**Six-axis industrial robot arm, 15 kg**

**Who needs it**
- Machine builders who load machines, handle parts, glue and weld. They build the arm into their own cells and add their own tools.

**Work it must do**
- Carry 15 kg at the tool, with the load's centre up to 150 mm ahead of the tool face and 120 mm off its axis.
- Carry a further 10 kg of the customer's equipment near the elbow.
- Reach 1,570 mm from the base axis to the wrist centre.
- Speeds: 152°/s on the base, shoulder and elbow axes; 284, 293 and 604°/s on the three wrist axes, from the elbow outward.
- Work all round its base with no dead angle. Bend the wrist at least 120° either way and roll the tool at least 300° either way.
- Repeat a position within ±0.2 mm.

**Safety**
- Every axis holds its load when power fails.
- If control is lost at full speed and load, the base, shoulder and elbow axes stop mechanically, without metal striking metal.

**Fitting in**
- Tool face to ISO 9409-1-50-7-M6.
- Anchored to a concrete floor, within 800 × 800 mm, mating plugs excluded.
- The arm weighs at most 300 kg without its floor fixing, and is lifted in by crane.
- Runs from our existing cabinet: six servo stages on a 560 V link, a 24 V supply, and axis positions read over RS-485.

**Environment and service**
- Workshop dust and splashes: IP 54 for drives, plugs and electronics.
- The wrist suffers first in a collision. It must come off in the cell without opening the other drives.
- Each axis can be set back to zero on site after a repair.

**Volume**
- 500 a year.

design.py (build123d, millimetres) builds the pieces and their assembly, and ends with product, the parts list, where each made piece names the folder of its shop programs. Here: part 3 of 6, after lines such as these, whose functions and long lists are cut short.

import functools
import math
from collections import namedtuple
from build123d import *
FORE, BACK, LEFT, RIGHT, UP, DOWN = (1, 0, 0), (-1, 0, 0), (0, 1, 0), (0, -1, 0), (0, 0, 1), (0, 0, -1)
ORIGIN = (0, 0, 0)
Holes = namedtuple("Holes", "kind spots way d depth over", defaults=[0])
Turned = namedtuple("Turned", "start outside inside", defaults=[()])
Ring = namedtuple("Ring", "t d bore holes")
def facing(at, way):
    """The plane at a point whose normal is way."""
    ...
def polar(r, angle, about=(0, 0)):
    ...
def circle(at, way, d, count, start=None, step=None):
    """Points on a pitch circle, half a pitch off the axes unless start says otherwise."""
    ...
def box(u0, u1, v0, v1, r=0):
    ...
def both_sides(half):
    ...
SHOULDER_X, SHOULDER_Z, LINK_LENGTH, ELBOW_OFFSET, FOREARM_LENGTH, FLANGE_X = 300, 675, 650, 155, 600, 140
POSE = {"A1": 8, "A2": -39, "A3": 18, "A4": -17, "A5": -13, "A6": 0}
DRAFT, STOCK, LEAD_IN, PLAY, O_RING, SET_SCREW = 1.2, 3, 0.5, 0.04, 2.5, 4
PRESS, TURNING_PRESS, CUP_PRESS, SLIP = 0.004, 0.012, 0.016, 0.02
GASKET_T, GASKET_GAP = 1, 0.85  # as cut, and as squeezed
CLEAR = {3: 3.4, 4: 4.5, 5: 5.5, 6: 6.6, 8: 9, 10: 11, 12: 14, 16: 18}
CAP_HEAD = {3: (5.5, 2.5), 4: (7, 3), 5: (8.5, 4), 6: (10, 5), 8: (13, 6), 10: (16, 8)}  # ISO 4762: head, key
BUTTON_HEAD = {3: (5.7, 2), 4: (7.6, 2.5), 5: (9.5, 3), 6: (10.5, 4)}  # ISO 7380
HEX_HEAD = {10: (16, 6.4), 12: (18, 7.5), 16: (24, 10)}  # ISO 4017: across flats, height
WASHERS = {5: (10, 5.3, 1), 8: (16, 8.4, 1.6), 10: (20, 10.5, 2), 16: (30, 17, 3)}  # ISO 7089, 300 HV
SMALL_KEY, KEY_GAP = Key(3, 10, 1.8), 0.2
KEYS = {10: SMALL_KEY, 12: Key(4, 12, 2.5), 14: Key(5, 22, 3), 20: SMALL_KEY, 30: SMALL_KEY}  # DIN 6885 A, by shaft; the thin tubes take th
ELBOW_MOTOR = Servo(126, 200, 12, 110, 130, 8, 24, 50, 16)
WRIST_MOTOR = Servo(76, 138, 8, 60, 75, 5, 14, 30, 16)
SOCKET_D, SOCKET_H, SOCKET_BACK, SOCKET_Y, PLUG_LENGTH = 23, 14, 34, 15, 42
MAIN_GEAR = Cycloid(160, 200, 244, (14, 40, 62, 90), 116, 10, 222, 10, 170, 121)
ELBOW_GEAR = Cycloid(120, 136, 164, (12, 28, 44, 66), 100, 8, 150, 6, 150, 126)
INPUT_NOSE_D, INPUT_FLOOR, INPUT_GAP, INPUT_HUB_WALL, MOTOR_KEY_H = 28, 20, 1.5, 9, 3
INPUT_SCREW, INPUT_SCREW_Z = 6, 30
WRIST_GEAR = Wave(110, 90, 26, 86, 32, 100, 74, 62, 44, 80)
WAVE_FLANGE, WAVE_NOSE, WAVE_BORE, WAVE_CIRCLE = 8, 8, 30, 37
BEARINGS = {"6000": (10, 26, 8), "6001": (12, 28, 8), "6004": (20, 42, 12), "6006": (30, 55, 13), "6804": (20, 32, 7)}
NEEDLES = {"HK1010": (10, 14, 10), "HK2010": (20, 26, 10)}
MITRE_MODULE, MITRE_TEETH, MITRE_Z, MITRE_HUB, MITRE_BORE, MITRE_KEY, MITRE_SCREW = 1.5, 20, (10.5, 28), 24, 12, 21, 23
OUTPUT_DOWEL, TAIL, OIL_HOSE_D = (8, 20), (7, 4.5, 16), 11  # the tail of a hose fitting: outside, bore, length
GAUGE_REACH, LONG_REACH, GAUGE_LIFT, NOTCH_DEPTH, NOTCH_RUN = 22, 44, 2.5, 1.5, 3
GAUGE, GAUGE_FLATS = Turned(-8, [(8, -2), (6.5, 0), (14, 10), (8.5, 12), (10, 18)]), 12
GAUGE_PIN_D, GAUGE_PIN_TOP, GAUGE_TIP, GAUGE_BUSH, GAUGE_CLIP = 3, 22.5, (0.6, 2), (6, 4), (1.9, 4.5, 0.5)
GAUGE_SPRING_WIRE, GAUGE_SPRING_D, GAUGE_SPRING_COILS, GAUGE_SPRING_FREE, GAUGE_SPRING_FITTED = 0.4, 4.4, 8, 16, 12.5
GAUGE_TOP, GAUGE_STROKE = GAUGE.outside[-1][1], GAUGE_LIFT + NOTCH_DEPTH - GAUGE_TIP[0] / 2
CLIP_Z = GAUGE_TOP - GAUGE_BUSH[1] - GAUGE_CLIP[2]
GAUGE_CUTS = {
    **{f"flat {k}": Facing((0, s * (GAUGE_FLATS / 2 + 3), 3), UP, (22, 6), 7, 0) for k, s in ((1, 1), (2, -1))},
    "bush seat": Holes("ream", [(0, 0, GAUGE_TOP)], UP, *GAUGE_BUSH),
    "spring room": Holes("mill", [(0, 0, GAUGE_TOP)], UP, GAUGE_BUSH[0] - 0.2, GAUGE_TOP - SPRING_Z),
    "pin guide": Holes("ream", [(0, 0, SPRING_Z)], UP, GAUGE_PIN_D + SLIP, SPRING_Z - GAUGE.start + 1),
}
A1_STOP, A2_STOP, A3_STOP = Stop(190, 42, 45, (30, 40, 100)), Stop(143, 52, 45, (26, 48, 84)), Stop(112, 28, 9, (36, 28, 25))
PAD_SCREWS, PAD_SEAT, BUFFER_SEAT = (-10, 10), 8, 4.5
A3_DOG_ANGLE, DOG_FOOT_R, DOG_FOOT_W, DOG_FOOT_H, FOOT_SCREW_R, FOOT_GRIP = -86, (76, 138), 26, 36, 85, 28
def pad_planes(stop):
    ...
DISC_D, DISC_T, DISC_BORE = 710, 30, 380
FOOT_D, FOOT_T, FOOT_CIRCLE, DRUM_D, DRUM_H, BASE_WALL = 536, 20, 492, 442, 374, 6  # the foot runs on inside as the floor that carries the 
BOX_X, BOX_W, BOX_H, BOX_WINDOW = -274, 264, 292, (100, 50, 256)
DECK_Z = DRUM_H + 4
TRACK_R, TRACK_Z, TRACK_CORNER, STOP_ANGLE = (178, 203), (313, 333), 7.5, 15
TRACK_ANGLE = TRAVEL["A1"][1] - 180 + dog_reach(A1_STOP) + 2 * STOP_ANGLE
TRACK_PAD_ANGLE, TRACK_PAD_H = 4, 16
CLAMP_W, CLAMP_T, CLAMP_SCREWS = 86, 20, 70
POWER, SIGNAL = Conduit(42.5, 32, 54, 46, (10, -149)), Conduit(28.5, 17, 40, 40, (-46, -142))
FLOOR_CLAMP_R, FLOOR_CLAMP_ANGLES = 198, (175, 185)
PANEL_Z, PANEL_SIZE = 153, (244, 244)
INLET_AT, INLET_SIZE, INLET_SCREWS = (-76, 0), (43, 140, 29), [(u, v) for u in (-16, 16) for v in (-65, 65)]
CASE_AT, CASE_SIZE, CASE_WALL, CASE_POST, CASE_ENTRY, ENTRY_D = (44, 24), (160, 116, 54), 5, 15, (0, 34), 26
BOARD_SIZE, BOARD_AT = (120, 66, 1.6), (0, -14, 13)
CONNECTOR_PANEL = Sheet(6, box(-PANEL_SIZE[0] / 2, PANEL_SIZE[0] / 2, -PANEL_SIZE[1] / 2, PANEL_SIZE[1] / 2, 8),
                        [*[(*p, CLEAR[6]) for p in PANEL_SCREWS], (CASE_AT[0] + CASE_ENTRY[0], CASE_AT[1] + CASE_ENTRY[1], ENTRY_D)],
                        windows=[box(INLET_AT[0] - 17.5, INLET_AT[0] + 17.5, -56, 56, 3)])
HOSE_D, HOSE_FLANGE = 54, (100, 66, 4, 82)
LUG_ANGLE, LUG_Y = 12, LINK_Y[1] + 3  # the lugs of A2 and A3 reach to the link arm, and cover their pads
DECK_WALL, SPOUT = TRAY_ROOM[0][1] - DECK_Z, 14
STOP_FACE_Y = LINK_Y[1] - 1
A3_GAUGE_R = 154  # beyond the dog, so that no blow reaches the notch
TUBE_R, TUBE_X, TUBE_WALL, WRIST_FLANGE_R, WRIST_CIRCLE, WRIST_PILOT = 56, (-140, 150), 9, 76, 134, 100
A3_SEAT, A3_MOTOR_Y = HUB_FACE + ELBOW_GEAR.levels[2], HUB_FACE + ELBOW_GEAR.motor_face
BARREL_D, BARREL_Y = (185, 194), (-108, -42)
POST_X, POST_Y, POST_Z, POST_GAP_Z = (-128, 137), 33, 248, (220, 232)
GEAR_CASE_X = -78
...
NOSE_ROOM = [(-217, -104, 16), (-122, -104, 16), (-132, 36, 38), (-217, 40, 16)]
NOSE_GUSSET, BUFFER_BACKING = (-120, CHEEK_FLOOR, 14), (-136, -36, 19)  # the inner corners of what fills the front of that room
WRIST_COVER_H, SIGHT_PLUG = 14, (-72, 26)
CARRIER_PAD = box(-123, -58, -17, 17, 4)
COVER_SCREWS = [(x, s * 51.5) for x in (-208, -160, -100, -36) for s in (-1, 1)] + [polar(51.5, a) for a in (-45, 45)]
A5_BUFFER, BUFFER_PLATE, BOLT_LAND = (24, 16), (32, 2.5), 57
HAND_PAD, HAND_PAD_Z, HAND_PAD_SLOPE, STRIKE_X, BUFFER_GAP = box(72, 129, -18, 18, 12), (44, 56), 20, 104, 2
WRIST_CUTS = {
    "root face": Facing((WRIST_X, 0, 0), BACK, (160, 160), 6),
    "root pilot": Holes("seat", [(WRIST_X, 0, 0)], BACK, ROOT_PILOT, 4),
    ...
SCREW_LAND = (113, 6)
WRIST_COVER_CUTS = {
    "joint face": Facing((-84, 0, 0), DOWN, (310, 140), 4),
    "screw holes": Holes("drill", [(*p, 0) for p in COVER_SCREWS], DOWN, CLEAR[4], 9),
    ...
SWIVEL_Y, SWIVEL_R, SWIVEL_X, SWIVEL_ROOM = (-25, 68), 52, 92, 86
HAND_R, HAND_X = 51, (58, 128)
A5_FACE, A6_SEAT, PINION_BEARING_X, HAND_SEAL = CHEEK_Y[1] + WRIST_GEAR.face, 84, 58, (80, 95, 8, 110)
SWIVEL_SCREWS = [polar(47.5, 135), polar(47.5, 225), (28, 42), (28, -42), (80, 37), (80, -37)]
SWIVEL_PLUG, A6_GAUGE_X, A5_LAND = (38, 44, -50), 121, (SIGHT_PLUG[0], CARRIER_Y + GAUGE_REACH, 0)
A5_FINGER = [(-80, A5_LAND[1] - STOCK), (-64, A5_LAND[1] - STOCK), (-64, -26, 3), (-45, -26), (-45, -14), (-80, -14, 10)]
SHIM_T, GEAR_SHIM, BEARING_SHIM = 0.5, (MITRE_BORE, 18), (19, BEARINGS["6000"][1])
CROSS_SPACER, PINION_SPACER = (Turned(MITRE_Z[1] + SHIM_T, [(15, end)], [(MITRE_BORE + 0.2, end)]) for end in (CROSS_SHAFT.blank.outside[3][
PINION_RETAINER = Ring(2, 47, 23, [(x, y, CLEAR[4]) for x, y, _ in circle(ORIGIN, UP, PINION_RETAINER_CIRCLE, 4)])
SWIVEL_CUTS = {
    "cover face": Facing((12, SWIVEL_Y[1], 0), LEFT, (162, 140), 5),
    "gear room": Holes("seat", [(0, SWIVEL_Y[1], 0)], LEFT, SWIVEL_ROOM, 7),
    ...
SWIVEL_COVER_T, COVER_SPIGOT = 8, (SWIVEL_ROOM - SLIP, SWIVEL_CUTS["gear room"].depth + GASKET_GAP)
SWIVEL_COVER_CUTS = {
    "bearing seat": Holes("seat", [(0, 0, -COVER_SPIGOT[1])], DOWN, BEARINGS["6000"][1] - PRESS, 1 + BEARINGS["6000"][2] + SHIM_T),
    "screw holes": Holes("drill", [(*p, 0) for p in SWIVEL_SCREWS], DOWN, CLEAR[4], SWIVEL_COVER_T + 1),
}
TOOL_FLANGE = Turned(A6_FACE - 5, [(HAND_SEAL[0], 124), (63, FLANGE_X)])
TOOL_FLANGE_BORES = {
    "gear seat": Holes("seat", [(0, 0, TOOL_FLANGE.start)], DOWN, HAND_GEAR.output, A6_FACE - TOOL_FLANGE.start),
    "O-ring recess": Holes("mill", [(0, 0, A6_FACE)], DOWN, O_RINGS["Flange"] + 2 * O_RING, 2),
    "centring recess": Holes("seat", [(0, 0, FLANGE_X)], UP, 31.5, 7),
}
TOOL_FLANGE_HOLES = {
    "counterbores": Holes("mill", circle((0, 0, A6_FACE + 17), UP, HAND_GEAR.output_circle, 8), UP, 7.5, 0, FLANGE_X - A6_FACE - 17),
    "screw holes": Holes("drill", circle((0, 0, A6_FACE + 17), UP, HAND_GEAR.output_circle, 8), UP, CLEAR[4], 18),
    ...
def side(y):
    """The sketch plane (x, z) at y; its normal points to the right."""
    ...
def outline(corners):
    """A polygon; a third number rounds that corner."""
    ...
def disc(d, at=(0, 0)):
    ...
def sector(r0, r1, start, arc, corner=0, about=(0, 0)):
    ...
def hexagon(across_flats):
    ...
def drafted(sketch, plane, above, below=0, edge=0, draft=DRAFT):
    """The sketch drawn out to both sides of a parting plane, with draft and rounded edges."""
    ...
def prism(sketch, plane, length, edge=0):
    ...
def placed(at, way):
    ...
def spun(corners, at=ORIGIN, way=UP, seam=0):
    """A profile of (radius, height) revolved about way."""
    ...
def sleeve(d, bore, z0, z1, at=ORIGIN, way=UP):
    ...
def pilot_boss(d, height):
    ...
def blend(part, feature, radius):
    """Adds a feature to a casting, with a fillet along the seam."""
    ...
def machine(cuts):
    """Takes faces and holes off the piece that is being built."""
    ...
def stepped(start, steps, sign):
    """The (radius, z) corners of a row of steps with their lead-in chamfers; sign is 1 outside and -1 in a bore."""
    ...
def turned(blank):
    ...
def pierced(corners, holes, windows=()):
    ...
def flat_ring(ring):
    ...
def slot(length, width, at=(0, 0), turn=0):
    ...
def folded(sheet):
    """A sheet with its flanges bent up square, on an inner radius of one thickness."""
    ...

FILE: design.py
# ================================================================ forearm
@functools.cache
def forearm_skin():
    x0, x1 = TUBE_X[0] - STOCK, TUBE_X[1] + STOCK
    posts = [(0, 180), (54, 184), (POST_Y + 11, POST_Z + STOCK), (0, POST_Z + STOCK + 1)]
    with BuildPart() as skin:
        add(spun([(0, x0 + 5), (TUBE_R, x0 + 5), (TUBE_R, x1 - 19, 6), (WRIST_FLANGE_R, x1 - 17, 3), (WRIST_FLANGE_R, x1 + 3), (0, x1 + 3)], (0, 0, ELBOW_OFFSET), FORE, seam=90))
        add(drafted(outline(box(x0, x1 + 1.5, 0, 300)), side(0), 100, 100), mode=Mode.INTERSECT)
        blend(skin, drafted(outline(WEB_SIDE), side(0), WEB_Y, WEB_Y, edge=4), 4)
        for half, u0, u1 in ((GEAR_CASE_BODY, x0 + 8, GEAR_CASE_X), (GEAR_CASE_RIM, x0 - 2, x0 + 20), (posts, x0 - 1, POST_X[0] + 12), (posts, POST_X[1] - 12, x1 - 1)):
            add(prism(outline(both_sides(half)), Plane.YZ.offset(u0 - 5), 80) & drafted(outline(box(u0, u1, 0, 300)), side(0), 100, 100))
        add(drafted(disc(BARREL_D[0]), side(0), -BARREL_Y[0], edge=2))
        add(drafted(disc(BARREL_D[1]), side(0), -BARREL_Y[1], A3_MOTOR_Y + STOCK, edge=4))
        add(drafted(outline(LUG_SIDE), side(0), -LUG_Y, A3_MOTOR_Y - 2))
        add(drafted(outline(BUTTRESS_SIDE), side(0), -BUTTRESS_Y))
        add(drafted(outline(BRACE_SIDE), side(0), BRACE_Y, BRACE_Y, edge=3))
        add([drafted(disc(36, spot), side(0), 30, A3_MOTOR_Y + STOCK - 1, edge=3) for spot in BARREL_BOSSES])
        add(drafted(slot(82, 22, polar(A3_GAUGE_R - 30, A3_GAUGE_ANGLE), A3_GAUGE_ANGLE), side(0), -A3_EAR_Y, edge=2))
        add(drafted(outline(LEDGE_SIDE), side(0), -LEDGE_Y, A3_MOTOR_Y - 3, edge=2))
    return skin.part


@functools.cache
def forearm_rooms():
    """The belt case with the tube and its two bearing walls, and the oil room of A3"""
    bore, neck = TUBE_R - TUBE_WALL, BEARINGS["6006"][1] / 2 - 4
    rear, front = REAR_BEARING_X + 19, FRONT_BEARING_X - 7
    with BuildPart() as tube:
        add(spun([(0, -120), (neck, -120), (neck, rear, 2), (bore, rear, 6), (bore, front, 6), (neck, front, 2), (neck, TUBE_X[1] + 6), (0, TUBE_X[1] + 6)], (0, 0, ELBOW_OFFSET), FORE))
        add(prism(outline(both_sides(GEAR_CASE_ROOM)), Plane.YZ.offset(TUBE_X[0] - 12), REAR_BEARING_X - STOCK - TUBE_X[0] + 12, edge=4))
    flange, body, spigot = ELBOW_GEAR.flange / 2 - 1, ELBOW_GEAR.body / 2 - STOCK, ELBOW_MOTOR.spigot / 2 - STOCK
    barrel = spun([(0, BARREL_Y[0] - 1), (flange, BARREL_Y[0] - 1), (flange, A3_SEAT - STOCK), (body, A3_SEAT - STOCK), (body, A3_SEAT + 24), (flange + 1, A3_SEAT + 24, 5),
                   (flange + 1, A3_MOTOR_Y - 23, 3), (spigot, A3_MOTOR_Y - 23, 3), (spigot, A3_MOTOR_Y + 4), (0, A3_MOTOR_Y + 4)], way=LEFT)
    return [tube.part, barrel]


def make_forearm():
    with BuildPart() as piece:
        add(forearm_skin())
        add(forearm_rooms(), mode=Mode.SUBTRACT)
        machine(FOREARM_CUTS)
    return piece.part


def motor_plate_plan():
    return outline(both_sides(GEAR_CASE_RIM))


def make_motor_plate():
    with BuildPart() as piece:
        extrude(motor_plate_plan(), PLATE_T)
        machine(MOTOR_PLATE_CUTS)
    return piece.part


def spacer_plan():
    half = WRIST_MOTOR.square / 2 + 2
    return outline(box(-half, half, -half, half, 8))


def make_motor_spacer():
    with BuildPart() as piece:
        extrude(spacer_plan(), SPACER_T)
        add(pilot_boss(*SPACER_SPIGOT))
        machine(SPACER_CUTS)
    return piece.part


def make_cable_bar():
    with BuildPart() as piece:
        add(folded(CABLE_BAR))
        machine(BAR_HOLES)
    return piece.part


def make_sensor_bracket():
    with BuildPart() as piece:
        add(folded(SENSOR_BRACKET))
    return piece.part


def make_motor_guard():
    with BuildPart() as piece:
        add(folded(MOTOR_GUARD))
    return piece.part


# ================================================================ wrist drive train
def step_at(steps, z):
    return next(d for d, end in steps if end is None or z < end)


def dog_flank(shaft):
    """The diameter at a tongue or slot, and how far its flanks lie from the axis."""
    d = round(step_at(shaft.blank.outside, SPLIT + 1))
    return d, (DOG_WIDTH[d] - DOG_PLAY * (shaft.dog == "tongue")) / 2


def dog_cuts(shaft):
    """What is milled away to leave a tongue or a slot, each with its lead-in, seen along x: outlines in (y, z)."""
    d, flank = dog_flank(shaft)
    half, end, lead = DOG_WIDTH[d] / 2, DOG_END[d], DOG_WIDTH[d] / 8
    if shaft.dog == "slot":
        return [both_sides([(half + 2 * lead, SPLIT - d / 2), (half + 2 * lead, SPLIT - lead), (half, SPLIT + lead), (half, end + half, half - 0.2)])]
    root, out = SPLIT - half, d / 2 + half + 1
    corners = [(flank, root, half - 0.2), (out, root), (out, end + d / 2), (flank - 2 * lead, end + d / 2), (flank - 2 * lead, end + lead), (flank, end - lead)]
    return [[(s * y, *rest) for y, *rest in corners] for s in (-1, 1)]


def key_plan(key):
    return slot(key.length, key.width, turn=90)


def key_floor(d, z):
    return facing((d / 2 - KEYS[d].sunk, 0, z), FORE)


def key_top(d):
    return d / 2 - KEYS[d].sunk + KEYS[d].width


def key_in(d, z):
    """The key as it lies in its shaft."""
    return prism(key_plan(KEYS[d]), key_floor(d, z), KEYS[d].width)


def keyway(d, z0, z1):
    half = KEYS[d].width / 2
    return prism(outline(box(0, key_top(d) + KEY_GAP, -half, half)), Plane.XY.offset(z0), z1 - z0)


def keyed_steps(shaft):
    return [(round(step_at(shaft.blank.outside, z)), z) for z in shaft.keys]


def shaft_piece(shaft, holes=None):
    with BuildPart() as piece:
        add(turned(shaft.blank))
        for d, z in keyed_steps(shaft):
            add(key_in(d, z), mode=Mode.SUBTRACT)
        for cut in dog_cuts(shaft) if shaft.dog else []:
            add(prism(outline(cut), Plane.YZ.offset(-20), 40), mode=Mode.SUBTRACT)
        machine(holes or {})
    return piece.part


def make_a4_tube():
    return shaft_piece(A4_TUBE)


def make_a5_tube():
    return shaft_piece(A5_TUBE)


def make_a6_shaft():
    return shaft_piece(A6_SHAFT)


def make_a4_sleeve():
    return shaft_piece(A4_SLEEVE, SLEEVE_HOLES)


def make_a5_wrist_shaft():
    return shaft_piece(A5_WRIST_SHAFT)


def make_a6_wrist_shaft():
    return shaft_piece(A6_WRIST_SHAFT)


def make_cross_shaft():
    return shaft_piece(CROSS_SHAFT, CROSS_SHAFT_HOLES)


def set_screw_holes(blank, heights):
    walls = [(z, step_at(blank.outside, z) / 2, step_at(blank.inside, z) / 2) for z in heights]
    return {f"set screw {k + 1}": Holes("tap", [(r, 0, z)], FORE, 4, r - bore + 2) for k, (z, r, bore) in enumerate(walls)}


def coupling_keyway():
    """The motor's keyway is blind, so it is milled and ends round."""
    width, top = KEYS[WRIST_MOTOR.shaft].width, key_top(WRIST_MOTOR.shaft)
    return slot(top + width, width, (top / 2, 0))


def make_coupling():
    (_, floor), (shaft_bore, end) = COUPLING.inside
    with BuildPart() as piece:
        add(turned(COUPLING))
        add(prism(coupling_keyway(), Plane.XY.offset(COUPLING.start), floor - COUPLING.start), mode=Mode.SUBTRACT)
        add(keyway(shaft_bore, floor, end), mode=Mode.SUBTRACT)
        machine(set_screw_holes(COUPLING, COUPLING_SCREWS))
    return piece.part


def pulley_blank(pulley):
    end = pulley_length(pulley)
    return Turned(0, [*pulley.hub, (round(tip_d(pulley)) + 4, end - PULLEY_FACE), (tip_d(pulley), end)], [(d, z or end) for d, z in pulley.bores])


def groove_centres(pulley):
    """The centres of a tooth gap's round floor, and of the radius at the tip of the tooth beside it."""
    floor, tip, apart = tip_d(pulley) / 2 - GROOVE_DEPTH + GROOVE_R, tip_d(pulley) / 2 - 0.9 * TOOTH_TIP_R, GROOVE_R + TOOTH_TIP_R
    x = (floor ** 2 + tip ** 2 - apart ** 2) / (2 * floor)
    return Vector(floor, 0), Vector(x, math.sqrt(tip ** 2 - x ** 2))


def tooth_gap(pulley):
    floor, tip = groove_centres(pulley)
    flank, crest = floor + (tip - floor).normalized() * GROOVE_R, tip + tip.normalized() * TOOTH_TIP_R
    with BuildSketch() as shape:
        with BuildLine():
            RadiusArc(flank, crest, -TOOTH_TIP_R)
            Line(crest, (crest.X + 2, 0))
            mirror(about=Plane.XZ)
            ThreePointArc(flank, (floor.X - GROOVE_R, 0), (flank.X, -flank.Y))
        make_face()
    return shape.sketch


def pulley_piece(pulley, holes=None):
    blank, bore, gap = pulley_blank(pulley), pulley.bores[0][0], tooth_gap(pulley)
    with BuildPart() as piece:
        add(turned(blank))
        with BuildSketch(Plane.XY.offset(blank.outside[-2][1])):
            with PolarLocations(0, pulley.teeth):
                add(gap)
        extrude(amount=PULLEY_FACE, mode=Mode.SUBTRACT)
        if bore in KEYS:
            add(keyway(bore, 0, pulley_length(pulley)), mode=Mode.SUBTRACT)
        if pulley.set_screw:
            machine(set_screw_holes(blank, [pulley.set_screw]))
        machine(holes or {})
    return piece.part


def make_a4_motor_pulley():
    return pulley_piece(A4_MOTOR_PULLEY)


def make_a5_motor_pulley():
    return pulley_piece(A5_MOTOR_PULLEY)


def make_a4_tube_pulley():
    with BuildPart() as piece:
        add(pulley_piece(A4_TUBE_PULLEY, KEY_HOLE))
        add(sleeve(SNAP_RING[0], 0, SNAP_RING_Z, SNAP_RING_Z + SNAP_GROOVE_W), mode=Mode.SUBTRACT)
    return piece.part


def make_a5_tube_pulley():
    return pulley_piece(A5_TUBE_PULLEY)


def make_a5_input_pulley():
    return pulley_piece(A5_INPUT_PULLEY, A5_INPUT_HOLES)


def make_a6_input_pulley():
    return pulley_piece(A6_INPUT_PULLEY, A6_INPUT_HOLES)


def make_a5_output_pulley():
    return pulley_piece(A5_OUTPUT_PULLEY, OUTPUT_PULLEY_HOLES)


def make_a6_output_pulley():
    return pulley_piece(A6_OUTPUT_PULLEY)


def make_large_pulley_flange():
    return flat_ring(LARGE_FLANGE)


def make_small_pulley_flange():
    return flat_ring(SMALL_FLANGE)


def make_rear_retainer():
    return flat_ring(REAR_RETAINER)


def make_wrist_retainer():
    return flat_ring(WRIST_RETAINER)


def make_pinion_retainer():
    return flat_ring(PINION_RETAINER)


def make_idler_sleeve():
    with BuildPart() as piece:
        add(turned(IDLER_SLEEVE))
        machine(IDLER_SLEEVE_HOLES)
    return piece.part


def carrier_plan():
    return outline(box(*CARRIER_X, -A6_IDLER_Z, A6_IDLER_Z, 1))


def carrier_slots():
    return [slot(CLEAR[5] + 2 * CARRIER_TRAVEL, CLEAR[5], (x, 0)) for x in CARRIER_SLOTS]


def make_idler_carrier():
    with BuildPart() as piece:
        extrude(carrier_plan(), CARRIER_T)
        for opening in carrier_slots():
            extrude(opening, CARRIER_T, mode=Mode.SUBTRACT)
        machine(CARRIER_HOLES)
    return piece.part

def make_cross_spacer():
    with BuildPart() as piece:
        add(turned(CROSS_SPACER))
    return piece.part


def make_pinion_spacer():
    with BuildPart() as piece:
        add(turned(PINION_SPACER))
    return piece.part


# ================================================================ wrist
@functools.cache
def a4_housing_skin():
    (pilot, face), (flange, seat), (waist, step), (cup, end) = A4_HOUSING.outside
    start = A4_HOUSING.start - 2
    return spun([(0, start - 3), (pilot / 2 - 10, start - 3), (pilot / 2 + 2.5, start - 0.5), (pilot / 2 + 2.5, face - 4, 2), (flange / 2, face - 2), (flange / 2, seat + 1.5), (waist / 2, seat + 3.8, 1.5),
                 (waist / 2, step - 2, 3), (cup / 2, step, 3), (cup / 2, end + 2), (50, end + 6.5), (0, end + 6.5)], seam=160)


def a4_housing_room():
    r = A4_HOUSING.inside[0][0] / 2
    return spun([(0, A4_HOUSING.start - 8), (r, A4_HOUSING.start - 8), (r, 168, 5), (r + 7, 178, 5), (r + 7, 236, 5), (r, 244, 5), (r, A4_SEAT + STOCK), (r + 11, A4_SEAT + STOCK), (r + 11, 308), (0, 308)], seam=160)


def make_a4_housing():
    (pilot, face), (flange, seat), (waist, _), (_, end) = A4_HOUSING.outside
    with BuildPart() as piece:
        add(a4_housing_skin())
        add(a4_housing_room(), mode=Mode.SUBTRACT)
        add(spun([(0, A4_HOUSING.start - 8), (flange, A4_HOUSING.start - 8), (flange, face), (pilot / 2, face), *stepped(A4_HOUSING.start, A4_HOUSING.outside, 1)[1::-1], (0, A4_HOUSING.start)]), mode=Mode.SUBTRACT)
        add(sleeve(flange + 10, waist + 4, seat, seat + 4), mode=Mode.SUBTRACT)
        bores = stepped(A4_HOUSING.start, A4_HOUSING.inside, -1)[4:]
        add(spun([(0, bores[0][1]), *bores, (flange, end), (flange, end + 10), (0, end + 10)]), mode=Mode.SUBTRACT)
        machine(A4_HOUSING_HOLES)
    return piece.part


def make_a4_ring():
    with BuildPart() as piece:
        add(turned(A4_RING))
        machine(A4_RING_HOLES)
    return piece.part


def cheek_side(inset=0, corner=14):
    r = CHEEK_R - inset
    with BuildSketch() as shape:
        with BuildLine():
            ThreePointArc((0, -r), (r, 0), (0, r))
            FilletPolyline((0, r), (CHEEK_X + inset, r), (CHEEK_X + inset, -r), (0, -r), radius=corner)
        make_face()
    return shape.sketch


@functools.cache
def wrist_skin():
    x0, x1 = WRIST_X - STOCK, WRIST_X + WRIST_FLANGE_T + 2
    y0, y1 = CHEEK_Y[0] - STOCK, CHEEK_Y[1]
    plan = [(CHEEK_X + 0.2, y0), (100, y0), (100, y1 + STOCK), (-CHEEK_R, y1 + STOCK), (-CHEEK_R - 6, y1 - 0.5), (CHEEK_X + 0.2, y1 - 0.5)]
    with BuildPart() as skin:
        add(prism(cheek_side(), side(0), 120))
        add(drafted(outline(plan), Plane.XY, 70, 70, draft=1), mode=Mode.INTERSECT)
        add(drafted(outline(NOSE_PLAN), Plane.XY, NOSE_H, NOSE_H, edge=28).split(Plane.YZ.offset(WRIST_X + 4)))
        blend(skin, spun([(0, x0 - 6), (WRIST_ROOT_D / 2, x0 + 1), (WRIST_ROOT_D / 2, x1), (0, x1 + 4)], way=FORE), 3)
        add(drafted(disc(26, A5_PIN_AT), Plane.XY, CHEEK_R + 1, CHEEK_R + 1, edge=2))
    return skin.part


@functools.cache
def wrist_room():
    """The belt room, the pulley room in the nose, and the neck behind the bearing wall"""
    wall = WRIST_BEARING_X - STOCK
    with BuildPart() as room:
        add(prism(cheek_side(CHEEK_RIM, 6), side(CHEEK_FLOOR), 40, edge=3))
        add(drafted(outline(NOSE_ROOM), Plane.XY, 41, 41, edge=14))
        for x, y, z in (NOSE_GUSSET, BUFFER_BACKING):
            add(prism(outline([(-165, -42), (x, -z), (x, z), (-165, 42), (-100, 60), (-100, -60)]), side(60), 60 - y), mode=Mode.SUBTRACT)
        add(prism(outline([(12, -42), (41, -16), (41, 16), (12, 42), (60, 60), (60, -60)]), Plane.YZ.offset(-230), 130), mode=Mode.SUBTRACT)
        add(spun([(0, WRIST_X - 10), (36, WRIST_X - 10), (36, wall, 4), (18, wall), (18, -210), (0, -210)], way=FORE))
        add(prism(outline(CARRIER_PAD), side(CHEEK_FLOOR), CHEEK_FLOOR - CARRIER_Y + STOCK), mode=Mode.SUBTRACT)
    return room.part


def make_wrist_body():
    with BuildPart() as piece:
        add(wrist_skin())
        add(wrist_room(), mode=Mode.SUBTRACT)
        add(sleeve(WRIST_ROOT_D + 10, SCREW_LAND[0], 0, SCREW_LAND[1], (WRIST_X + WRIST_FLANGE_T, 0, 0), FORE), mode=Mode.SUBTRACT)
        machine(WRIST_CUTS)
    return piece.part


@functools.cache
def wrist_cover_skin():
    with BuildSketch() as crown:
        Circle(38)
        with Locations((SIGHT_PLUG[0] / 2, 0)):
            SlotCenterToCenter(-SIGHT_PLUG[0], 44)
        fillet([v for v in crown.vertices() if -40 < v.X < -20], 15)
    with BuildPart() as casting:
        add(drafted(cheek_side(), Plane.XY.offset(-2), WRIST_COVER_H + 2, edge=6, draft=2))
        add(drafted(crown.sketch, Plane.XY.offset(WRIST_COVER_H), 1.5, draft=30))
    return casting.part


def wrist_cover_room():
    return drafted(cheek_side(CHEEK_RIM + 4, 6), Plane.XY.offset(-2), WRIST_COVER_H - 2.5, edge=3, draft=2)


def make_wrist_cover():
    with BuildPart() as piece:
        add(wrist_cover_skin())
        add(wrist_cover_room(), mode=Mode.SUBTRACT)
        machine(WRIST_COVER_CUTS)
    return piece.part


def make_wrist_gasket():
    with BuildPart() as piece:
        with BuildSketch():
            add(cheek_side())
            add(cheek_side(CHEEK_RIM, 6), mode=Mode.SUBTRACT)
            with Locations(*COVER_SCREWS):
                Circle(CLEAR[4] / 2, mode=Mode.SUBTRACT)
        extrude(amount=GASKET_T)
    return piece.part


def swivel_side():
    with BuildSketch() as shape:
        with BuildLine():
            ThreePointArc((0, SWIVEL_R), (-SWIVEL_R, 0), (0, -SWIVEL_R))
            FilletPolyline((0, -SWIVEL_R), (SWIVEL_X, 6 - SWIVEL_R), (SWIVEL_X, SWIVEL_R - 6), (0, SWIVEL_R), radius=14)
        make_face()
    return shape.sketch


@functools.cache
def swivel_skin():
    x0, x1 = HAND_X[0], HAND_X[1] + STOCK
    with BuildPart() as skin:
        add(prism(swivel_side(), side(100), 150))
        add(drafted(outline(box(-60, SWIVEL_X - 0.2, SWIVEL_Y[0] - STOCK, SWIVEL_Y[1] + STOCK)), Plane.XY, 60, 60, draft=1), mode=Mode.INTERSECT)
        add(spun([(0, x0 - 2), (HAND_R - 3, x0, 6), (HAND_R - 3, x0 + 18, 2), (HAND_R, x0 + 20, 2), (HAND_R, x1), (0, x1 + 2)], way=FORE))
        add(drafted(outline(box(97, 127.5, 40, 86, 5)), Plane.XY, 20, 20, edge=4))
        add(drafted(outline(A5_FINGER), Plane.XY, 8, 8))
        add(drafted(slot(48, 34, SWIVEL_PLUG[:2]), Plane.XY.offset(-42), 0, 11, edge=2))
        pad = drafted(outline(HAND_PAD), Plane.XY.offset(-HAND_PAD_Z[0]), 0, HAND_PAD_Z[1] - HAND_PAD_Z[0], edge=2, draft=HAND_PAD_SLOPE)
        add([pad, pad.mirror(Plane.XY)])
    return skin.part


def swivel_rooms():
    """The gear room with the relief beside it, and the bore of the hand"""
    top = SWIVEL_Y[1] + STOCK + 1
    return [sleeve(SWIVEL_ROOM - 8, 0, A5_FACE + 8 + STOCK, top, way=LEFT), prism(outline(box(51, 82, -29, 29, 8)), side(top + 4), 26, edge=4),
            spun([(0, PINION_BEARING_X + STOCK), (30, PINION_BEARING_X + STOCK, 5), (32, A6_SEAT + STOCK), (42, A6_SEAT + STOCK), (42, HAND_X[1] + 6), (0, HAND_X[1] + 6)], way=FORE)]


def make_swivel_housing():
    with BuildPart() as piece:
        add(swivel_skin())
        add(swivel_rooms(), mode=Mode.SUBTRACT)
        machine(SWIVEL_CUTS)
    return piece.part


def make_swivel_cover():
    with BuildPart() as piece:
        extrude(swivel_side(), SWIVEL_COVER_T)
        add(pilot_boss(*COVER_SPIGOT))
        machine(SWIVEL_COVER_CUTS)
    return piece.part


def make_swivel_gasket():
    with BuildPart() as piece:
        with BuildSketch():
            add(swivel_side())
            Circle(SWIVEL_ROOM / 2 + 0.2, mode=Mode.SUBTRACT)
            with Locations(*SWIVEL_SCREWS):
                Circle(CLEAR[4] / 2, mode=Mode.SUBTRACT)
        extrude(amount=GASKET_T)
    return piece.part


def make_tool_flange():
    with BuildPart() as piece:
        add(turned(TOOL_FLANGE))
        machine(TOOL_FLANGE_BORES | TOOL_FLANGE_HOLES)
    return piece.part


def make_gauge_cartridge():
    with BuildPart() as piece:
        add(turned(GAUGE))
        machine(GAUGE_CUTS)
    return piece.part


def gauge_pin_profile(reach):
    r, tip = GAUGE_PIN_D / 2, GAUGE_LIFT - reach
    return [(GAUGE_TIP[0] / 2, tip), (r, tip + GAUGE_TIP[1]), (r, GAUGE_PIN_TOP - 0.3), (r - 0.3, GAUGE_PIN_TOP)]


def gauge_pin(reach):
    groove, _, width = GAUGE_CLIP
    with BuildPart() as piece:
        add(spun([(0, GAUGE_LIFT - reach), *gauge_pin_profile(reach), (0, GAUGE_PIN_TOP)]))
        add(sleeve(GAUGE_PIN_D + 1, groove, CLIP_Z - 0.05, CLIP_Z + width), mode=Mode.SUBTRACT)
    return piece.part


def make_gauge_pin():
    return gauge_pin(GAUGE_REACH)


def make_long_gauge_pin():
    return gauge_pin(LONG_REACH)


def make_gauge_spring():
    with BuildPart() as piece:
        add(sleeve(GAUGE_SPRING_D, GAUGE_SPRING_D - 2 * GAUGE_SPRING_WIRE, 0, GAUGE_SPRING_FITTED))
    return piece.part


# ================================================================ bought parts
def shank(d, length):
    tip = min(0.12 * d, 0.6)
    return [(0, -length), (d / 2 - tip, -length), (d / 2, tip - length), (d / 2, 0)]


def socketed(profile, key, depth):
    top = max(corner[1] for corner in profile)
    with BuildPart() as part:
        add(spun(profile))
        add(prism(hexagon(key), Plane.XY.offset(top - depth), depth), mode=Mode.SUBTRACT)
    return part.part


@functools.cache
def make_screw(standard, d, length):
    if standard == "ISO4762":
        head, key = CAP_HEAD[d]
        return socketed([*shank(d, length), (head / 2, 0), (head / 2, 0.9 * d), (head / 2 - 0.1 * d, d), (0, d)], key, 0.55 * d)
    if standard == "ISO7380":
        head, key = BUTTON_HEAD[d]
        return socketed([*shank(d, length), (head / 2, 0), (head / 2, 0.18 * d, 0.2 * d), (0.62 * key, 0.55 * d), (0, 0.55 * d)], key, 0.33 * d)
    if standard == "ISO4026":
        return socketed([*shank(d, length), (0, 0)], d / 2, d / 2)
    flats, height = HEX_HEAD[d]
    with BuildPart() as part:
        extrude(hexagon(flats), height)
        add(spun([*shank(d, length), (0, 0)]))
    return part.part


def make_ring(d, bore, width):
    with BuildPart() as part:
        add(turned(Turned(0, [(d, width)], [(bore, width)] if bore else [])))
    return part.part


def make_dowel(d, length):
    return make_ring(d, 0, length)


def make_washer(d):
    outside, bore, t = WASHERS[d]
    return flat_ring(Ring(t, outside, bore, []))


def make_rivet(d, grip):
    with BuildPart() as part:
        add(spun([(0, 0.6 * d), (0.87 * d, 0.6 * d, 0.55 * d), (0.87 * d, 0), (d / 2, 0), (d / 2, -grip), (0.87 * d, -grip), (0.87 * d, -grip - 0.6 * d, 0.55 * d), (0, -grip - 0.6 * d)]))
    return part.part


@functools.cache
def make_bearing_ring(size, outer):
    """Of a greased bearing with two seals; balls and seals are drawn as part of the outer ring"""
    bore, d, width = BEARINGS[size]
    race = bore + 0.32 * (d - bore)
    with BuildPart() as part:
        add(make_ring(d, bore, width))
        land = race / 2 + PLAY / 2 * outer
        add(spun([(0, 0), (land, 0), (land, 0.3 * width), (land - 0.7, width / 2), (land, 0.7 * width), (land, width), (0, width)]), mode=Mode.SUBTRACT if outer else Mode.INTERSECT)
    return part.part


def make_needle_bush(size):
    bore, d, width = NEEDLES[size]
    return make_ring(d + 0.03, bore + PLAY, width)  # a drawn cup is oversize until it is pressed in


def make_lip_seal(bore, d, width):
    with BuildPart() as part:
        add(spun([(d / 2, 0), (d / 2, width), (bore / 2 + 0.6, width), (bore / 2 - 0.15, 2), (bore / 2 + 0.6, 1), (bore / 2 + 2.5, 1), (bore / 2 + 2.5, width - 2), (d / 2 - 2, width - 2), (d / 2 - 2, 0)]))
    return part.part


def o_ring_groove(spigot, z):
    return sleeve(spigot + 2, spigot - 4, z - 1.7, z + 1.7)


def make_o_ring(bore):
    with BuildPart() as part:
        Torus((bore + O_RING) / 2, O_RING / 2)
    return part.part


def make_key(key):
    with BuildPart() as part:
        extrude(key_plan(key), key.width)
    return part.part


def make_idler(bore):
    hub, width = IDLER_HUB
    half = [(bore / 2, 0), (hub / 2, 0), (hub / 2, (width - IDLER_W) / 2), (IDLER_RIM / 2, (width - IDLER_W) / 2), (IDLER_RIM / 2, (width - BELT_W - 1) / 2), (IDLER_D / 2, (width - BELT_W - 1) / 2)]
    with BuildPart() as part:
        add(spun(half + [(r, width - z) for r, z in reversed(half)]))
    return part.part


def make_oil_plug(d):
    """DIN 908"""
    return socketed([*shank(d, 3 + d / 2), (d / 2 + 2.5, 0), (d / 2 + 2.5, 3.5), (0, 3.5)], 5 if d == 10 else 8, 5)


def tailed(length):
    """The profile of an M10 shank with a hose tail beyond it, from the bore outward."""
    d, bore, tail = TAIL
    return [(bore / 2, -length - tail), (d / 2, -length - tail), (d / 2, -length), *shank(10, length)[1:]]


def make_breather():
    with BuildPart() as part:
        add(spun([(0, 20), (TAIL[1] / 2, 20), *tailed(8), (9, 0), (9, 22), (6, 24), (6, 46), (0, 46)]))
        add(prism(hexagon(22), Plane.XY.offset(29), 11))
    return part.part


def make_drain_valve():
    with BuildPart() as part:
        add(spun([(0, 0), (TAIL[1] / 2, 0), *tailed(CONNECTOR_PANEL.t), (7, 0), (7, 24, 2), (0, 24)]))
        extrude(hexagon(17), 6)
    return part.part


def make_hose_nipple():
    d, bore, tail = TAIL
    with BuildPart() as part:
        add(spun([*shank(10, 8), (d / 2, 0), (d / 2, tail + 5), (0, tail + 5)]))
        extrude(hexagon(14), 5)
        Hole(bore / 2)
    return part.part


def make_e_clip():
    groove, d, t = GAUGE_CLIP
    with BuildPart() as part:
        add(sleeve(d, groove, 0, t))
        extrude(outline(box(0, d, -0.45 * groove, 0.45 * groove)), t, mode=Mode.SUBTRACT)
    return part.part


def make_snap_ring():
    d, bore, t = SNAP_RING
    with BuildPart() as part:
        extrude(sector(bore / 2, d / 2, -165, 330), t)
    return part.part


def make_shim(bore, d):
    return flat_ring(Ring(SHIM_T, d - 0.1, bore + 0.1, []))


def make_cap(d, hole, wall):
    r, barb = hole / 2 - 0.1, -wall - 0.3
    with BuildPart() as part:
        add(spun([(0, 0), (r - 1.2, 0), (r - 1.2, barb - 3), (r - 0.4, barb - 3), (r + 0.5, barb - 0.4), (r + 0.5, barb), (r, barb), (r, 0), (d / 2, 0), (d / 2, 2, 1.5), (0, 2)]))
    return part.part


def make_gauge_cap():
    r, roof = GAUGE.outside[-1][0] / 2, GAUGE_PIN_TOP - GAUGE_TOP + 0.5
    with BuildPart() as part:
        add(spun([(0, roof), (r, roof), (r, -6), (r + 1.5, -6), (r + 1.5, roof + 1, 1.5), (0, roof + 1)]))
    return part.part


def make_grommet(hole, wall):
    r = hole / 2
    with BuildPart() as part:
        add(spun([(r - 1.5, 2, 1), (r - 1.5, -wall - 2, 1), (r + 2, -wall - 2), (r + 2, -wall), (r, -wall), (r, 0), (r + 2, 0), (r + 2, 2)]))
    return part.part


def make_harness_grommet(conduit):
    """Its wide step takes the end of the conduit, its narrow one the leads that come out of it."""
    r, bore, leads = conduit.hole / 2, conduit.d / 2, conduit.bundle / 2
    with BuildPart() as part:
        add(spun([(bore, -DECK_WALL - 2), (bore, SPOUT - 1), (leads, SPOUT + 3), (leads, 2 * SPOUT), (leads + 2, 2 * SPOUT), (leads + 2, SPOUT + 4), (bore + 2, SPOUT),
                  (bore + 2, 2), (r + 2, 2), (r + 2, 0), (r, 0), (r, -DECK_WALL), (r + 2, -DECK_WALL), (r + 1, -DECK_WALL - 2)]))
    return part.part


def make_band(d):
    """Drawn tight round the 2 mm wall of a grommet whose bore is d."""
    return make_ring(d + 5, d + 3.6, 8)


def make_stop_pad(stop, screws=PAD_SCREWS, d=5, seat=PAD_SEAT):
    width, height, length = stop.pad
    with BuildPart() as part:
        extrude(outline(box(-height / 2, height / 2, -width / 2, width / 2, 2)), length)
        spots = [(x, 0, seat) for x in screws]
        machine({"heads": Holes("mill", spots, UP, CLEAR[d] + 4, 0, length), "shanks": Holes("drill", spots, UP, CLEAR[d], seat)})
    return part.part


def make_stud_buffer():
    (d, height), (plate, t) = A5_BUFFER, BUFFER_PLATE
    with BuildPart() as part:
        add(spun([*shank(5, 7), (plate / 2, 0), (plate / 2, t, 1), (d / 2, t), (d / 2, height, 3), (0, height)]))
    return part.part


def make_hose_flange():
    length, width, t, screws = HOSE_FLANGE
    with BuildPart() as part:
        with BuildSketch():
            Circle(width / 2)
            RectangleRounded(width / 2, length, 8)
            Circle(HOSE_D / 2, mode=Mode.SUBTRACT)
            with GridLocations(0, screws, 1, 2):
                Circle(CLEAR[5] / 2, mode=Mode.SUBTRACT)
        extrude(amount=t)
    return part.part


def make_hose_clamp(bore, height, seat=None):
    """Its two halves are drawn as one"""
    with BuildPart() as part:
        add(prism(pierced(box(-CLAMP_W / 2, CLAMP_W / 2, 0, height, 2), [(0, height / 2, bore)]), side(CLAMP_T / 2), CLAMP_T))
        fillet(part.edges().filter_by(GeomType.CIRCLE).group_by(SortBy.RADIUS)[-1], 3)
        seats = circle((0, 0, seat or height), UP, CLAMP_SCREWS, 2, 0)
        machine({"heads": Holes("mill", seats, UP, 10, 0, height), "shanks": Holes("drill", seats, UP, CLEAR[5], height)})
    return part.part


def make_motor_inlet():
    w, h, depth = INLET_SIZE
    with BuildPart() as part:
        extrude(pierced(box(-w / 2, w / 2, -h / 2, h / 2, 4), [(*p, CLEAR[4]) for p in INLET_SCREWS]), 4)
        extrude(outline(box(-w / 2, w / 2, -59, 59, 5)), depth)
        extrude(outline(box(-17, 17, -55, 55, 3)), -16)
        add(prism(outline(box(-17, 17, -55, 55, 3)), Plane.XY.offset(12), depth), mode=Mode.SUBTRACT)
    return part.part


def make_data_socket():
    with BuildPart() as part:
        add(spun([*shank(20, 9), (11.5, 0), (11.5, 22), (9.5, 22), (9.5, 8), (0, 8)]))
        extrude(hexagon(25), 5)
    return part.part


def make_plug():
    r = SOCKET_D / 2
    with BuildPart() as part:
        add(spun([(0, 0), (r, 0), (r, -8), (13.5, -8), (13.5, 8), (12, 10), (12, 30), (8, 34), (7, PLUG_LENGTH), (0, PLUG_LENGTH)]))
    return part.part


def make_sensor():
    d, length = SENSOR
    with BuildPart() as part:
        add(sleeve(d, 0, -length / 2, length / 2))
        extrude(hexagon(24), -4)
    return part.part


def make_nut(d, flats=24, height=4):
    with BuildPart() as part:
        extrude(hexagon(flats), height)
        Hole(d / 2)
    return part.part


def motor_inside(motor):
    """Bore, air gap diameter, and where stator, brake and resolver lie along a motor."""
    bore = round(0.72 * motor.square)
    return bore, round(0.64 * bore), *[(-round(a * motor.length), -round(b * motor.length)) for a, b in ((0.6, 0.16), (0.78, 0.63), (0.96, 0.87))]


def socket_spots(motor):
    """The power socket and the resolver socket."""
    return [(motor.square / 2 + SOCKET_H, s * SOCKET_Y, SOCKET_BACK - motor.length) for s in (-1, 1)]


@functools.cache
def make_motor_housing(motor):
    half, (bore, _, stator, brake, resolver) = motor.square / 2, motor_inside(motor)
    sealed, cap = motor is not WRIST_MOTOR, motor.cap - motor.length
    with BuildPart() as part:
        with BuildSketch():
            RectangleRounded(motor.square, motor.square, 0.16 * motor.square)
        extrude(amount=-motor.flange)
        for z0, z1, size in ((stator[0], -motor.flange, motor.square - 6), (cap, stator[0], motor.square), (stator[1], -motor.flange, motor.square - 1)):
            with BuildSketch(Plane.XY.offset(z0)) as section:
                Rectangle(size, size)
                chamfer(section.vertices(), 0.17 * size)
                fillet(section.vertices(), 4)
            extrude(amount=z1 - z0)
        add(spun([(0, -motor.length), (0.96 * half, -motor.length, 0.3 * motor.cap), (0.96 * half, cap), (0, cap)]))
        add([spun([(0, 0), (0.03 * motor.square, 0), (0.03 * motor.square, 5, 1), (0, 5)], p, DOWN) for start in (29, 61) for p in circle((0, 0, cap), DOWN, 1.04 * motor.square, 4, start)])
        add(prism(outline(box(-SOCKET_Y - 15, SOCKET_Y + 15, -17, 17, 4)), facing((half + 2, 0, SOCKET_BACK - motor.length), BACK), 0.1 * motor.square))
        with BuildSketch(Plane.XY.offset(stator[0])):
            with PolarLocations(half - 3, 4), GridLocations(0, half, 1, 2):
                RectangleRounded(7, 0.06 * motor.square, 1.5)
        extrude(amount=stator[1] - stator[0])
        add(prism(outline(box(-0.4 * half, 0.4 * half, -0.13 * motor.length, 0.13 * motor.length, 2)), facing((0, half - 3, sum(stator) / 2), LEFT), 0.6))
        add(turned(Turned(-1, [(motor.spigot - SLIP, 7 if sealed else 2.5)])))
        for spot in socket_spots(motor):
            add(spun([(0, -SOCKET_H - 6), (SOCKET_D / 2, -SOCKET_H - 6), (SOCKET_D / 2, 0), (9.5, 0), (9.5, -9), (0, -9)], spot, FORE))
        journal = (motor.shaft + PLAY) / 2
        add(spun([(0, 10), (journal, 10), (journal, stator[1]), (bore / 2, stator[1]), (bore / 2, brake[0]), (journal, brake[0]), (journal, resolver[1]),
                  (bore / 3, resolver[1]), (bore / 3, resolver[0]), (0, resolver[0])]), mode=Mode.SUBTRACT)
        if sealed:
            add(o_ring_groove(motor.spigot, 3.5), mode=Mode.SUBTRACT)
        seats = circle((0, 0, -motor.flange), DOWN, motor.circle, 4)
        machine({"key ways": Holes("mill", seats, DOWN, 2.2 * motor.screw, 0, motor.length), "holes": Holes("drill", seats, DOWN, CLEAR[max(motor.screw, 6)], motor.flange + 1)})
    return part.part


def make_motor_stator(motor):
    bore, gap, stator, _, _ = motor_inside(motor)
    with BuildPart() as part:
        add(sleeve(bore, gap + 1, *stator))
    return part.part


def make_motor_brake(motor):
    bore, _, _, brake, _ = motor_inside(motor)
    with BuildPart() as part:
        add(sleeve(bore, motor.shaft + 1, *brake))
    return part.part


def make_motor_resolver(motor):
    bore, _, _, _, resolver = motor_inside(motor)
    with BuildPart() as part:
        add(sleeve(2 * bore / 3, motor.shaft + 1, *resolver))
    return part.part


def shaft_key(motor, z0, z1):
    """A parallel key to DIN 6885."""
    half = 5 if motor.shaft > 30 else 4
    return prism(outline(box(0, motor.shaft / 2 + MOTOR_KEY_H, -half, half)), Plane.XY.offset(z0), z1 - z0)


def make_motor_rotor(motor):
    _, gap, stator, brake, resolver = motor_inside(motor)
    with BuildPart() as part:
        add(turned(Turned(resolver[0] + 1, [(motor.shaft, brake[1] + 0.1), (gap, stator[1] - 0.1), (motor.shaft, motor.shaft_length)])))
        add(key_in(motor.shaft, 17) if motor is WRIST_MOTOR else shaft_key(motor, 12, motor.shaft_length - 4))
    return part.part


def main_bearing_z(gear):
    return gear.levels[0] + 4, gear.levels[3] - 16


def make_cycloid_bearing(gear):
    return make_ring(gear.output + 8, gear.output - 12 + PLAY, 12)


def make_cycloid_case(gear):
    nose, front, seat, rear = gear.levels
    with BuildPart() as part:
        add(turned(Turned(nose, [(gear.body, front), (gear.flange, seat), (gear.body - SLIP, rear)], [(gear.output + 0.4, rear)])))
        for z in main_bearing_z(gear):
            add(sleeve(gear.output + 8, 0, z, z + 12), mode=Mode.SUBTRACT)
        add(o_ring_groove(gear.body, seat + 4), mode=Mode.SUBTRACT)
        machine({"holes": Holes("drill", circle((0, 0, seat), UP, gear.case_circle, 12), UP, CLEAR[gear.case_screw], seat - front)})
    return part.part


def cycloid_threads(gear):
    return Holes("tap", circle(ORIGIN, DOWN, gear.output_circle, 12), DOWN, gear.output_screw, 1.8 * gear.output_screw + 1)


CENTRE_PORT = Holes("fine", [ORIGIN], DOWN, 10, INPUT_FLOOR)


def make_cycloid_output(gear):
    with BuildPart() as part:
        add(turned(Turned(0, [(gear.output, gear.levels[3])])))
        for z in main_bearing_z(gear):
            add(sleeve(gear.output + 2, gear.output - 12, z - PLAY, z + 12 + PLAY), mode=Mode.SUBTRACT)
        add(sleeve(INPUT_NOSE_D + 2 * INPUT_GAP, 0, INPUT_FLOOR, gear.levels[3]), mode=Mode.SUBTRACT)
        machine({"threads": cycloid_threads(gear), "dowel hole": Holes("mill", [(gear.output_circle / 2, 0, 0)], DOWN, OUTPUT_DOWEL[0], OUTPUT_DOWEL[1] / 2)})
        if gear is MAIN_GEAR:
            machine({"oil port": CENTRE_PORT})
    return part.part


def input_thread(gear, motor):
    return Holes("tap", [(motor.shaft / 2 + INPUT_HUB_WALL, 0, gear.motor_face - INPUT_SCREW_Z)], FORE, INPUT_SCREW, INPUT_HUB_WALL - MOTOR_KEY_H)


def make_cycloid_input(gear, motor):
    floor = gear.motor_face - motor.shaft_length
    with BuildPart() as part:
        add(turned(Turned(INPUT_FLOOR + INPUT_GAP, [(INPUT_NOSE_D, floor - 10), (motor.shaft + 2 * INPUT_HUB_WALL, gear.motor_face - 10)])))
        add([sleeve(motor.shaft, 0, floor, gear.motor_face), shaft_key(motor, floor, gear.motor_face)], mode=Mode.SUBTRACT)
        machine({"set screw thread": input_thread(gear, motor)})
    return part.part


def make_wave_case(gear):
    """Circular spline and outer ring of the crossed-roller bearing."""
    with BuildPart() as part:
        add(turned(Turned(-3, [(gear.pilot, 0), (gear.case, gear.height)])))
        for d, z0, z1 in ((gear.hub, -3, 1), (gear.flexspline, 1, 12), (gear.output + 4, 12 - PLAY, 20 + PLAY), (gear.output, 20, gear.height)):
            add(sleeve(d + PLAY, 0, z0, z1), mode=Mode.SUBTRACT)
        seats = circle((0, 0, WAVE_FLANGE), UP, gear.case_circle, 8)
        machine({"heads": Holes("mill", seats, UP, 7.6, 0, gear.height), "holes": Holes("drill", seats, UP, CLEAR[4], WAVE_FLANGE)})
    return part.part


def wave_threads(gear):
    return Holes("tap", circle((0, 0, gear.face), UP, gear.output_circle, 8), UP, 4, 9.5)


def make_wave_output(gear):
    """Flexspline, inner ring of the crossed-roller bearing and output flange."""
    with BuildPart() as part:
        add(turned(Turned(2, [(gear.flexspline, 12), (gear.output + 4, 20), (gear.output, gear.face)], [(gear.flexspline - 3, 17), (gear.hub + PLAY, gear.face)])))
        machine({"threads": wave_threads(gear)})
    return part.part


WAVE_INPUT_THREADS = Holes("tap", circle((0, 0, -WAVE_NOSE), DOWN, WAVE_CIRCLE, 4), DOWN, 3, 8)


def make_wave_generator(gear):
    with BuildPart() as part:
        add(sleeve(gear.flexspline - 3 - PLAY, WAVE_BORE / 2, 1 + PLAY, 17 - PLAY))
        add(sleeve(gear.hub, 0, -WAVE_NOSE, gear.face - 1))
        if gear is WRIST_GEAR:
            add(sleeve(WAVE_BORE, 0, -WAVE_NOSE, gear.face), mode=Mode.SUBTRACT)
            machine({"threads": WAVE_INPUT_THREADS})
        else:
            add(turned(Turned(MITRE_Z[0] - A6_SEAT, [(MITRE_BORE, PINION_BEARING_X - A6_SEAT), (16, 0)])))
            add(key_in(MITRE_BORE, MITRE_KEY - A6_SEAT), mode=Mode.SUBTRACT)
    return part.part


def make_mitre_gear():
    """The apex of its pitch cone is the origin; each tooth runs from its profile on the back cone toward it."""
    m, pitch_r = MITRE_MODULE, MITRE_MODULE * MITRE_TEETH / 2
    flank = [(-1.4, 0.9), (-0.6, 0.86), (0, 0.74), (0.5, 0.56), (1, 0.31)]  # height over the pitch cone and half thickness, in modules
    on_cone = lambda h: polar(h * m, -45, (pitch_r, pitch_r))
    heel = [Vector(*polar(on_cone(h)[0], math.degrees(s * w * m / on_cone(h)[0])), on_cone(h)[1]) for s in (1, -1) for h, w in flank[::s]]
    heel = [p * (2 * pitch_r / (p.X + p.Z)) for p in heel]
    root, toe = on_cone(-1.25), 0.7
    tooth = Solid.make_loft([Wire.make_polygon([p * k for p in heel]) for k in (1, toe)], ruled=True)
    with BuildPart() as part:
        add(spun([(MITRE_BORE / 2, toe * root[1] - 0.1), (toe * root[0] - 0.1, toe * root[1] - 0.1), (root[0] + 0.2, root[1] + 0.2), (MITRE_HUB / 2, root[1] + 3), (MITRE_HUB / 2, MITRE_Z[1]), (MITRE_BORE / 2, MITRE_Z[1])], seam=171))
        with PolarLocations(0, MITRE_TEETH):
            add(tooth)
        add(keyway(MITRE_BORE, 0, MITRE_Z[1]), mode=Mode.SUBTRACT)
        machine({"set screw": MITRE_THREAD})
    return part.part


MITRE_THREAD = Holes("tap", [(MITRE_HUB / 2, 0, MITRE_SCREW)], FORE, 4, 7)


def make_motor_belt():
    """Belts and idlers are drawn without their teeth"""
    d = tip_d(A4_MOTOR_PULLEY)
    with BuildPart() as part:
        with BuildSketch():
            with Locations((BELT_CENTRES / 2, 0)):
                SlotCenterToCenter(BELT_CENTRES, d + 2 * BELT_T)
                SlotCenterToCenter(BELT_CENTRES, d, mode=Mode.SUBTRACT)
        extrude(amount=BELT_W / 2, both=True)
    return part.part

def make_wrist_belt(belt, idler, pulley):
    """It leaves the input pulley sideways, twists a quarter turn to an idler, runs forward and twists back onto the output pulley."""
    (x, y), (ix, iy), z = belt, idler, strand_z(pulley)

    def twisted(start, end, width, turn):
        way = (Vector(end) - Vector(start)).normalized()
        planes = [Plane(Vector(start) + (Vector(end) - Vector(start)) * (k / 6), x_dir=Vector(width).rotate(Axis(ORIGIN, way), turn * k / 6), z_dir=way) for k in range(7)]
        return Solid.make_loft([Wire.make_rect(BELT_W, BELT_T, plane) for plane in planes])

    with BuildPart() as part:
        add(Solid.revolve(Face.make_rect(BELT_W, BELT_T, Plane((x, 0, z), x_dir=FORE, z_dir=LEFT)), 180, Axis(ORIGIN, BACK)))
        for s in (1, -1):
            add(twisted((x, 0, s * z), (x, iy, s * z), FORE, 90 * s))
            add(Solid.revolve(Face.make_rect(BELT_W, BELT_T, Plane((x, iy, s * z), x_dir=UP, z_dir=RIGHT)), 90, Axis((ix, iy, 0), UP)))
            add(twisted((ix, y, s * z), (0, y, s * z), UP, -90 * s))
        add(Solid.revolve(Face.make_rect(BELT_W, BELT_T, Plane((0, y, z), x_dir=LEFT, z_dir=FORE)), 180, Axis.Y))
    return part.part


# ================================================================ where things sit
def at(frame, spot=ORIGIN, way=UP, turn=0):
    return frame * placed(spot, way) * Rot(0, 0, turn)


def along(frame, z, flip=False):
    return frame * Pos(0, 0, z) * Rot(180 * flip, 0, 0)


COLUMN = Pos(0, 0, DISC_T)
BASE = COLUMN * Rot(0, 0, -POSE["A1"])
LINK = COLUMN * Pos(SHOULDER_X, 0, SHOULDER_Z) * Rot(0, POSE["A2"], 0)
FOREARM = LINK * Pos(0, 0, LINK_LENGTH) * Rot(0, POSE["A3"], 0)
WRIST = FOREARM * Pos(FOREARM_LENGTH, 0, ELBOW_OFFSET) * Rot(POSE["A4"], 0, 0)
SWIVEL = WRIST * Rot(0, POSE["A5"], 0)
HAND = at(SWIVEL, ORIGIN, FORE, POSE["A6"])

PANEL = at(BASE, (BOX_X, 0, PANEL_Z), BACK, 180)
CASE = PANEL * Pos(*CASE_AT, CONNECTOR_PANEL.t)
LID, BOARD, INLET = along(CASE, CASE_SIZE[2] + GASKET_GAP), CASE * Pos(*BOARD_AT), PANEL * Pos(*INLET_AT, CONNECTOR_PANEL.t)
FLOOR_CLAMPS = [at(BASE, (*polar(FLOOR_CLAMP_R, a), FOOT_T), UP, a) for a in FLOOR_CLAMP_ANGLES]
TRACK_PADS = [along(at(BASE, (0, 0, TRACK_Z[0]), UP, s * TRACK_ANGLE), TRACK_PAD_H * (s < 0), s < 0) for s in (1, -1)]
A1_DOG, A2_DOG = at(COLUMN, (0, 0, DECK_Z), DOWN, 180), at(LINK, (0, STOP_FACE_Y, 0), LEFT, -90)
A3_DOG = at(LINK, (0, STOP_FACE_Y + A3_STOP.height, LINK_LENGTH), RIGHT, A3_DOG_ANGLE)
DOGS = [(A1_DOG, A1_STOP), (A2_DOG, A2_STOP), (A3_DOG, A3_STOP)]
A1_PADS, A2_PADS, A3_PADS = ([dog * end.location for end in pad_planes(stop)] for dog, stop in DOGS)
POWER_WAY, SIGNAL_WAY = (COLUMN * Pos(*conduit.at, DECK_Z + DECK_WALL) for conduit in (POWER, SIGNAL))
PLATE = at(FOREARM, (TUBE_X[0], 0, 0), BACK, 180)
TUBE = at(FOREARM, (0, 0, ELBOW_OFFSET), FORE)
ROOT, TRAIN = (at(WRIST, (-FOREARM_LENGTH, 0, 0), FORE, turn) for turn in (0, 180))
CROSS, PINION = at(SWIVEL, ORIGIN, LEFT, 180 / MITRE_TEETH), at(SWIVEL, ORIGIN, FORE)
WRIST_MOTOR_X = TUBE_X[0] - PLATE_T
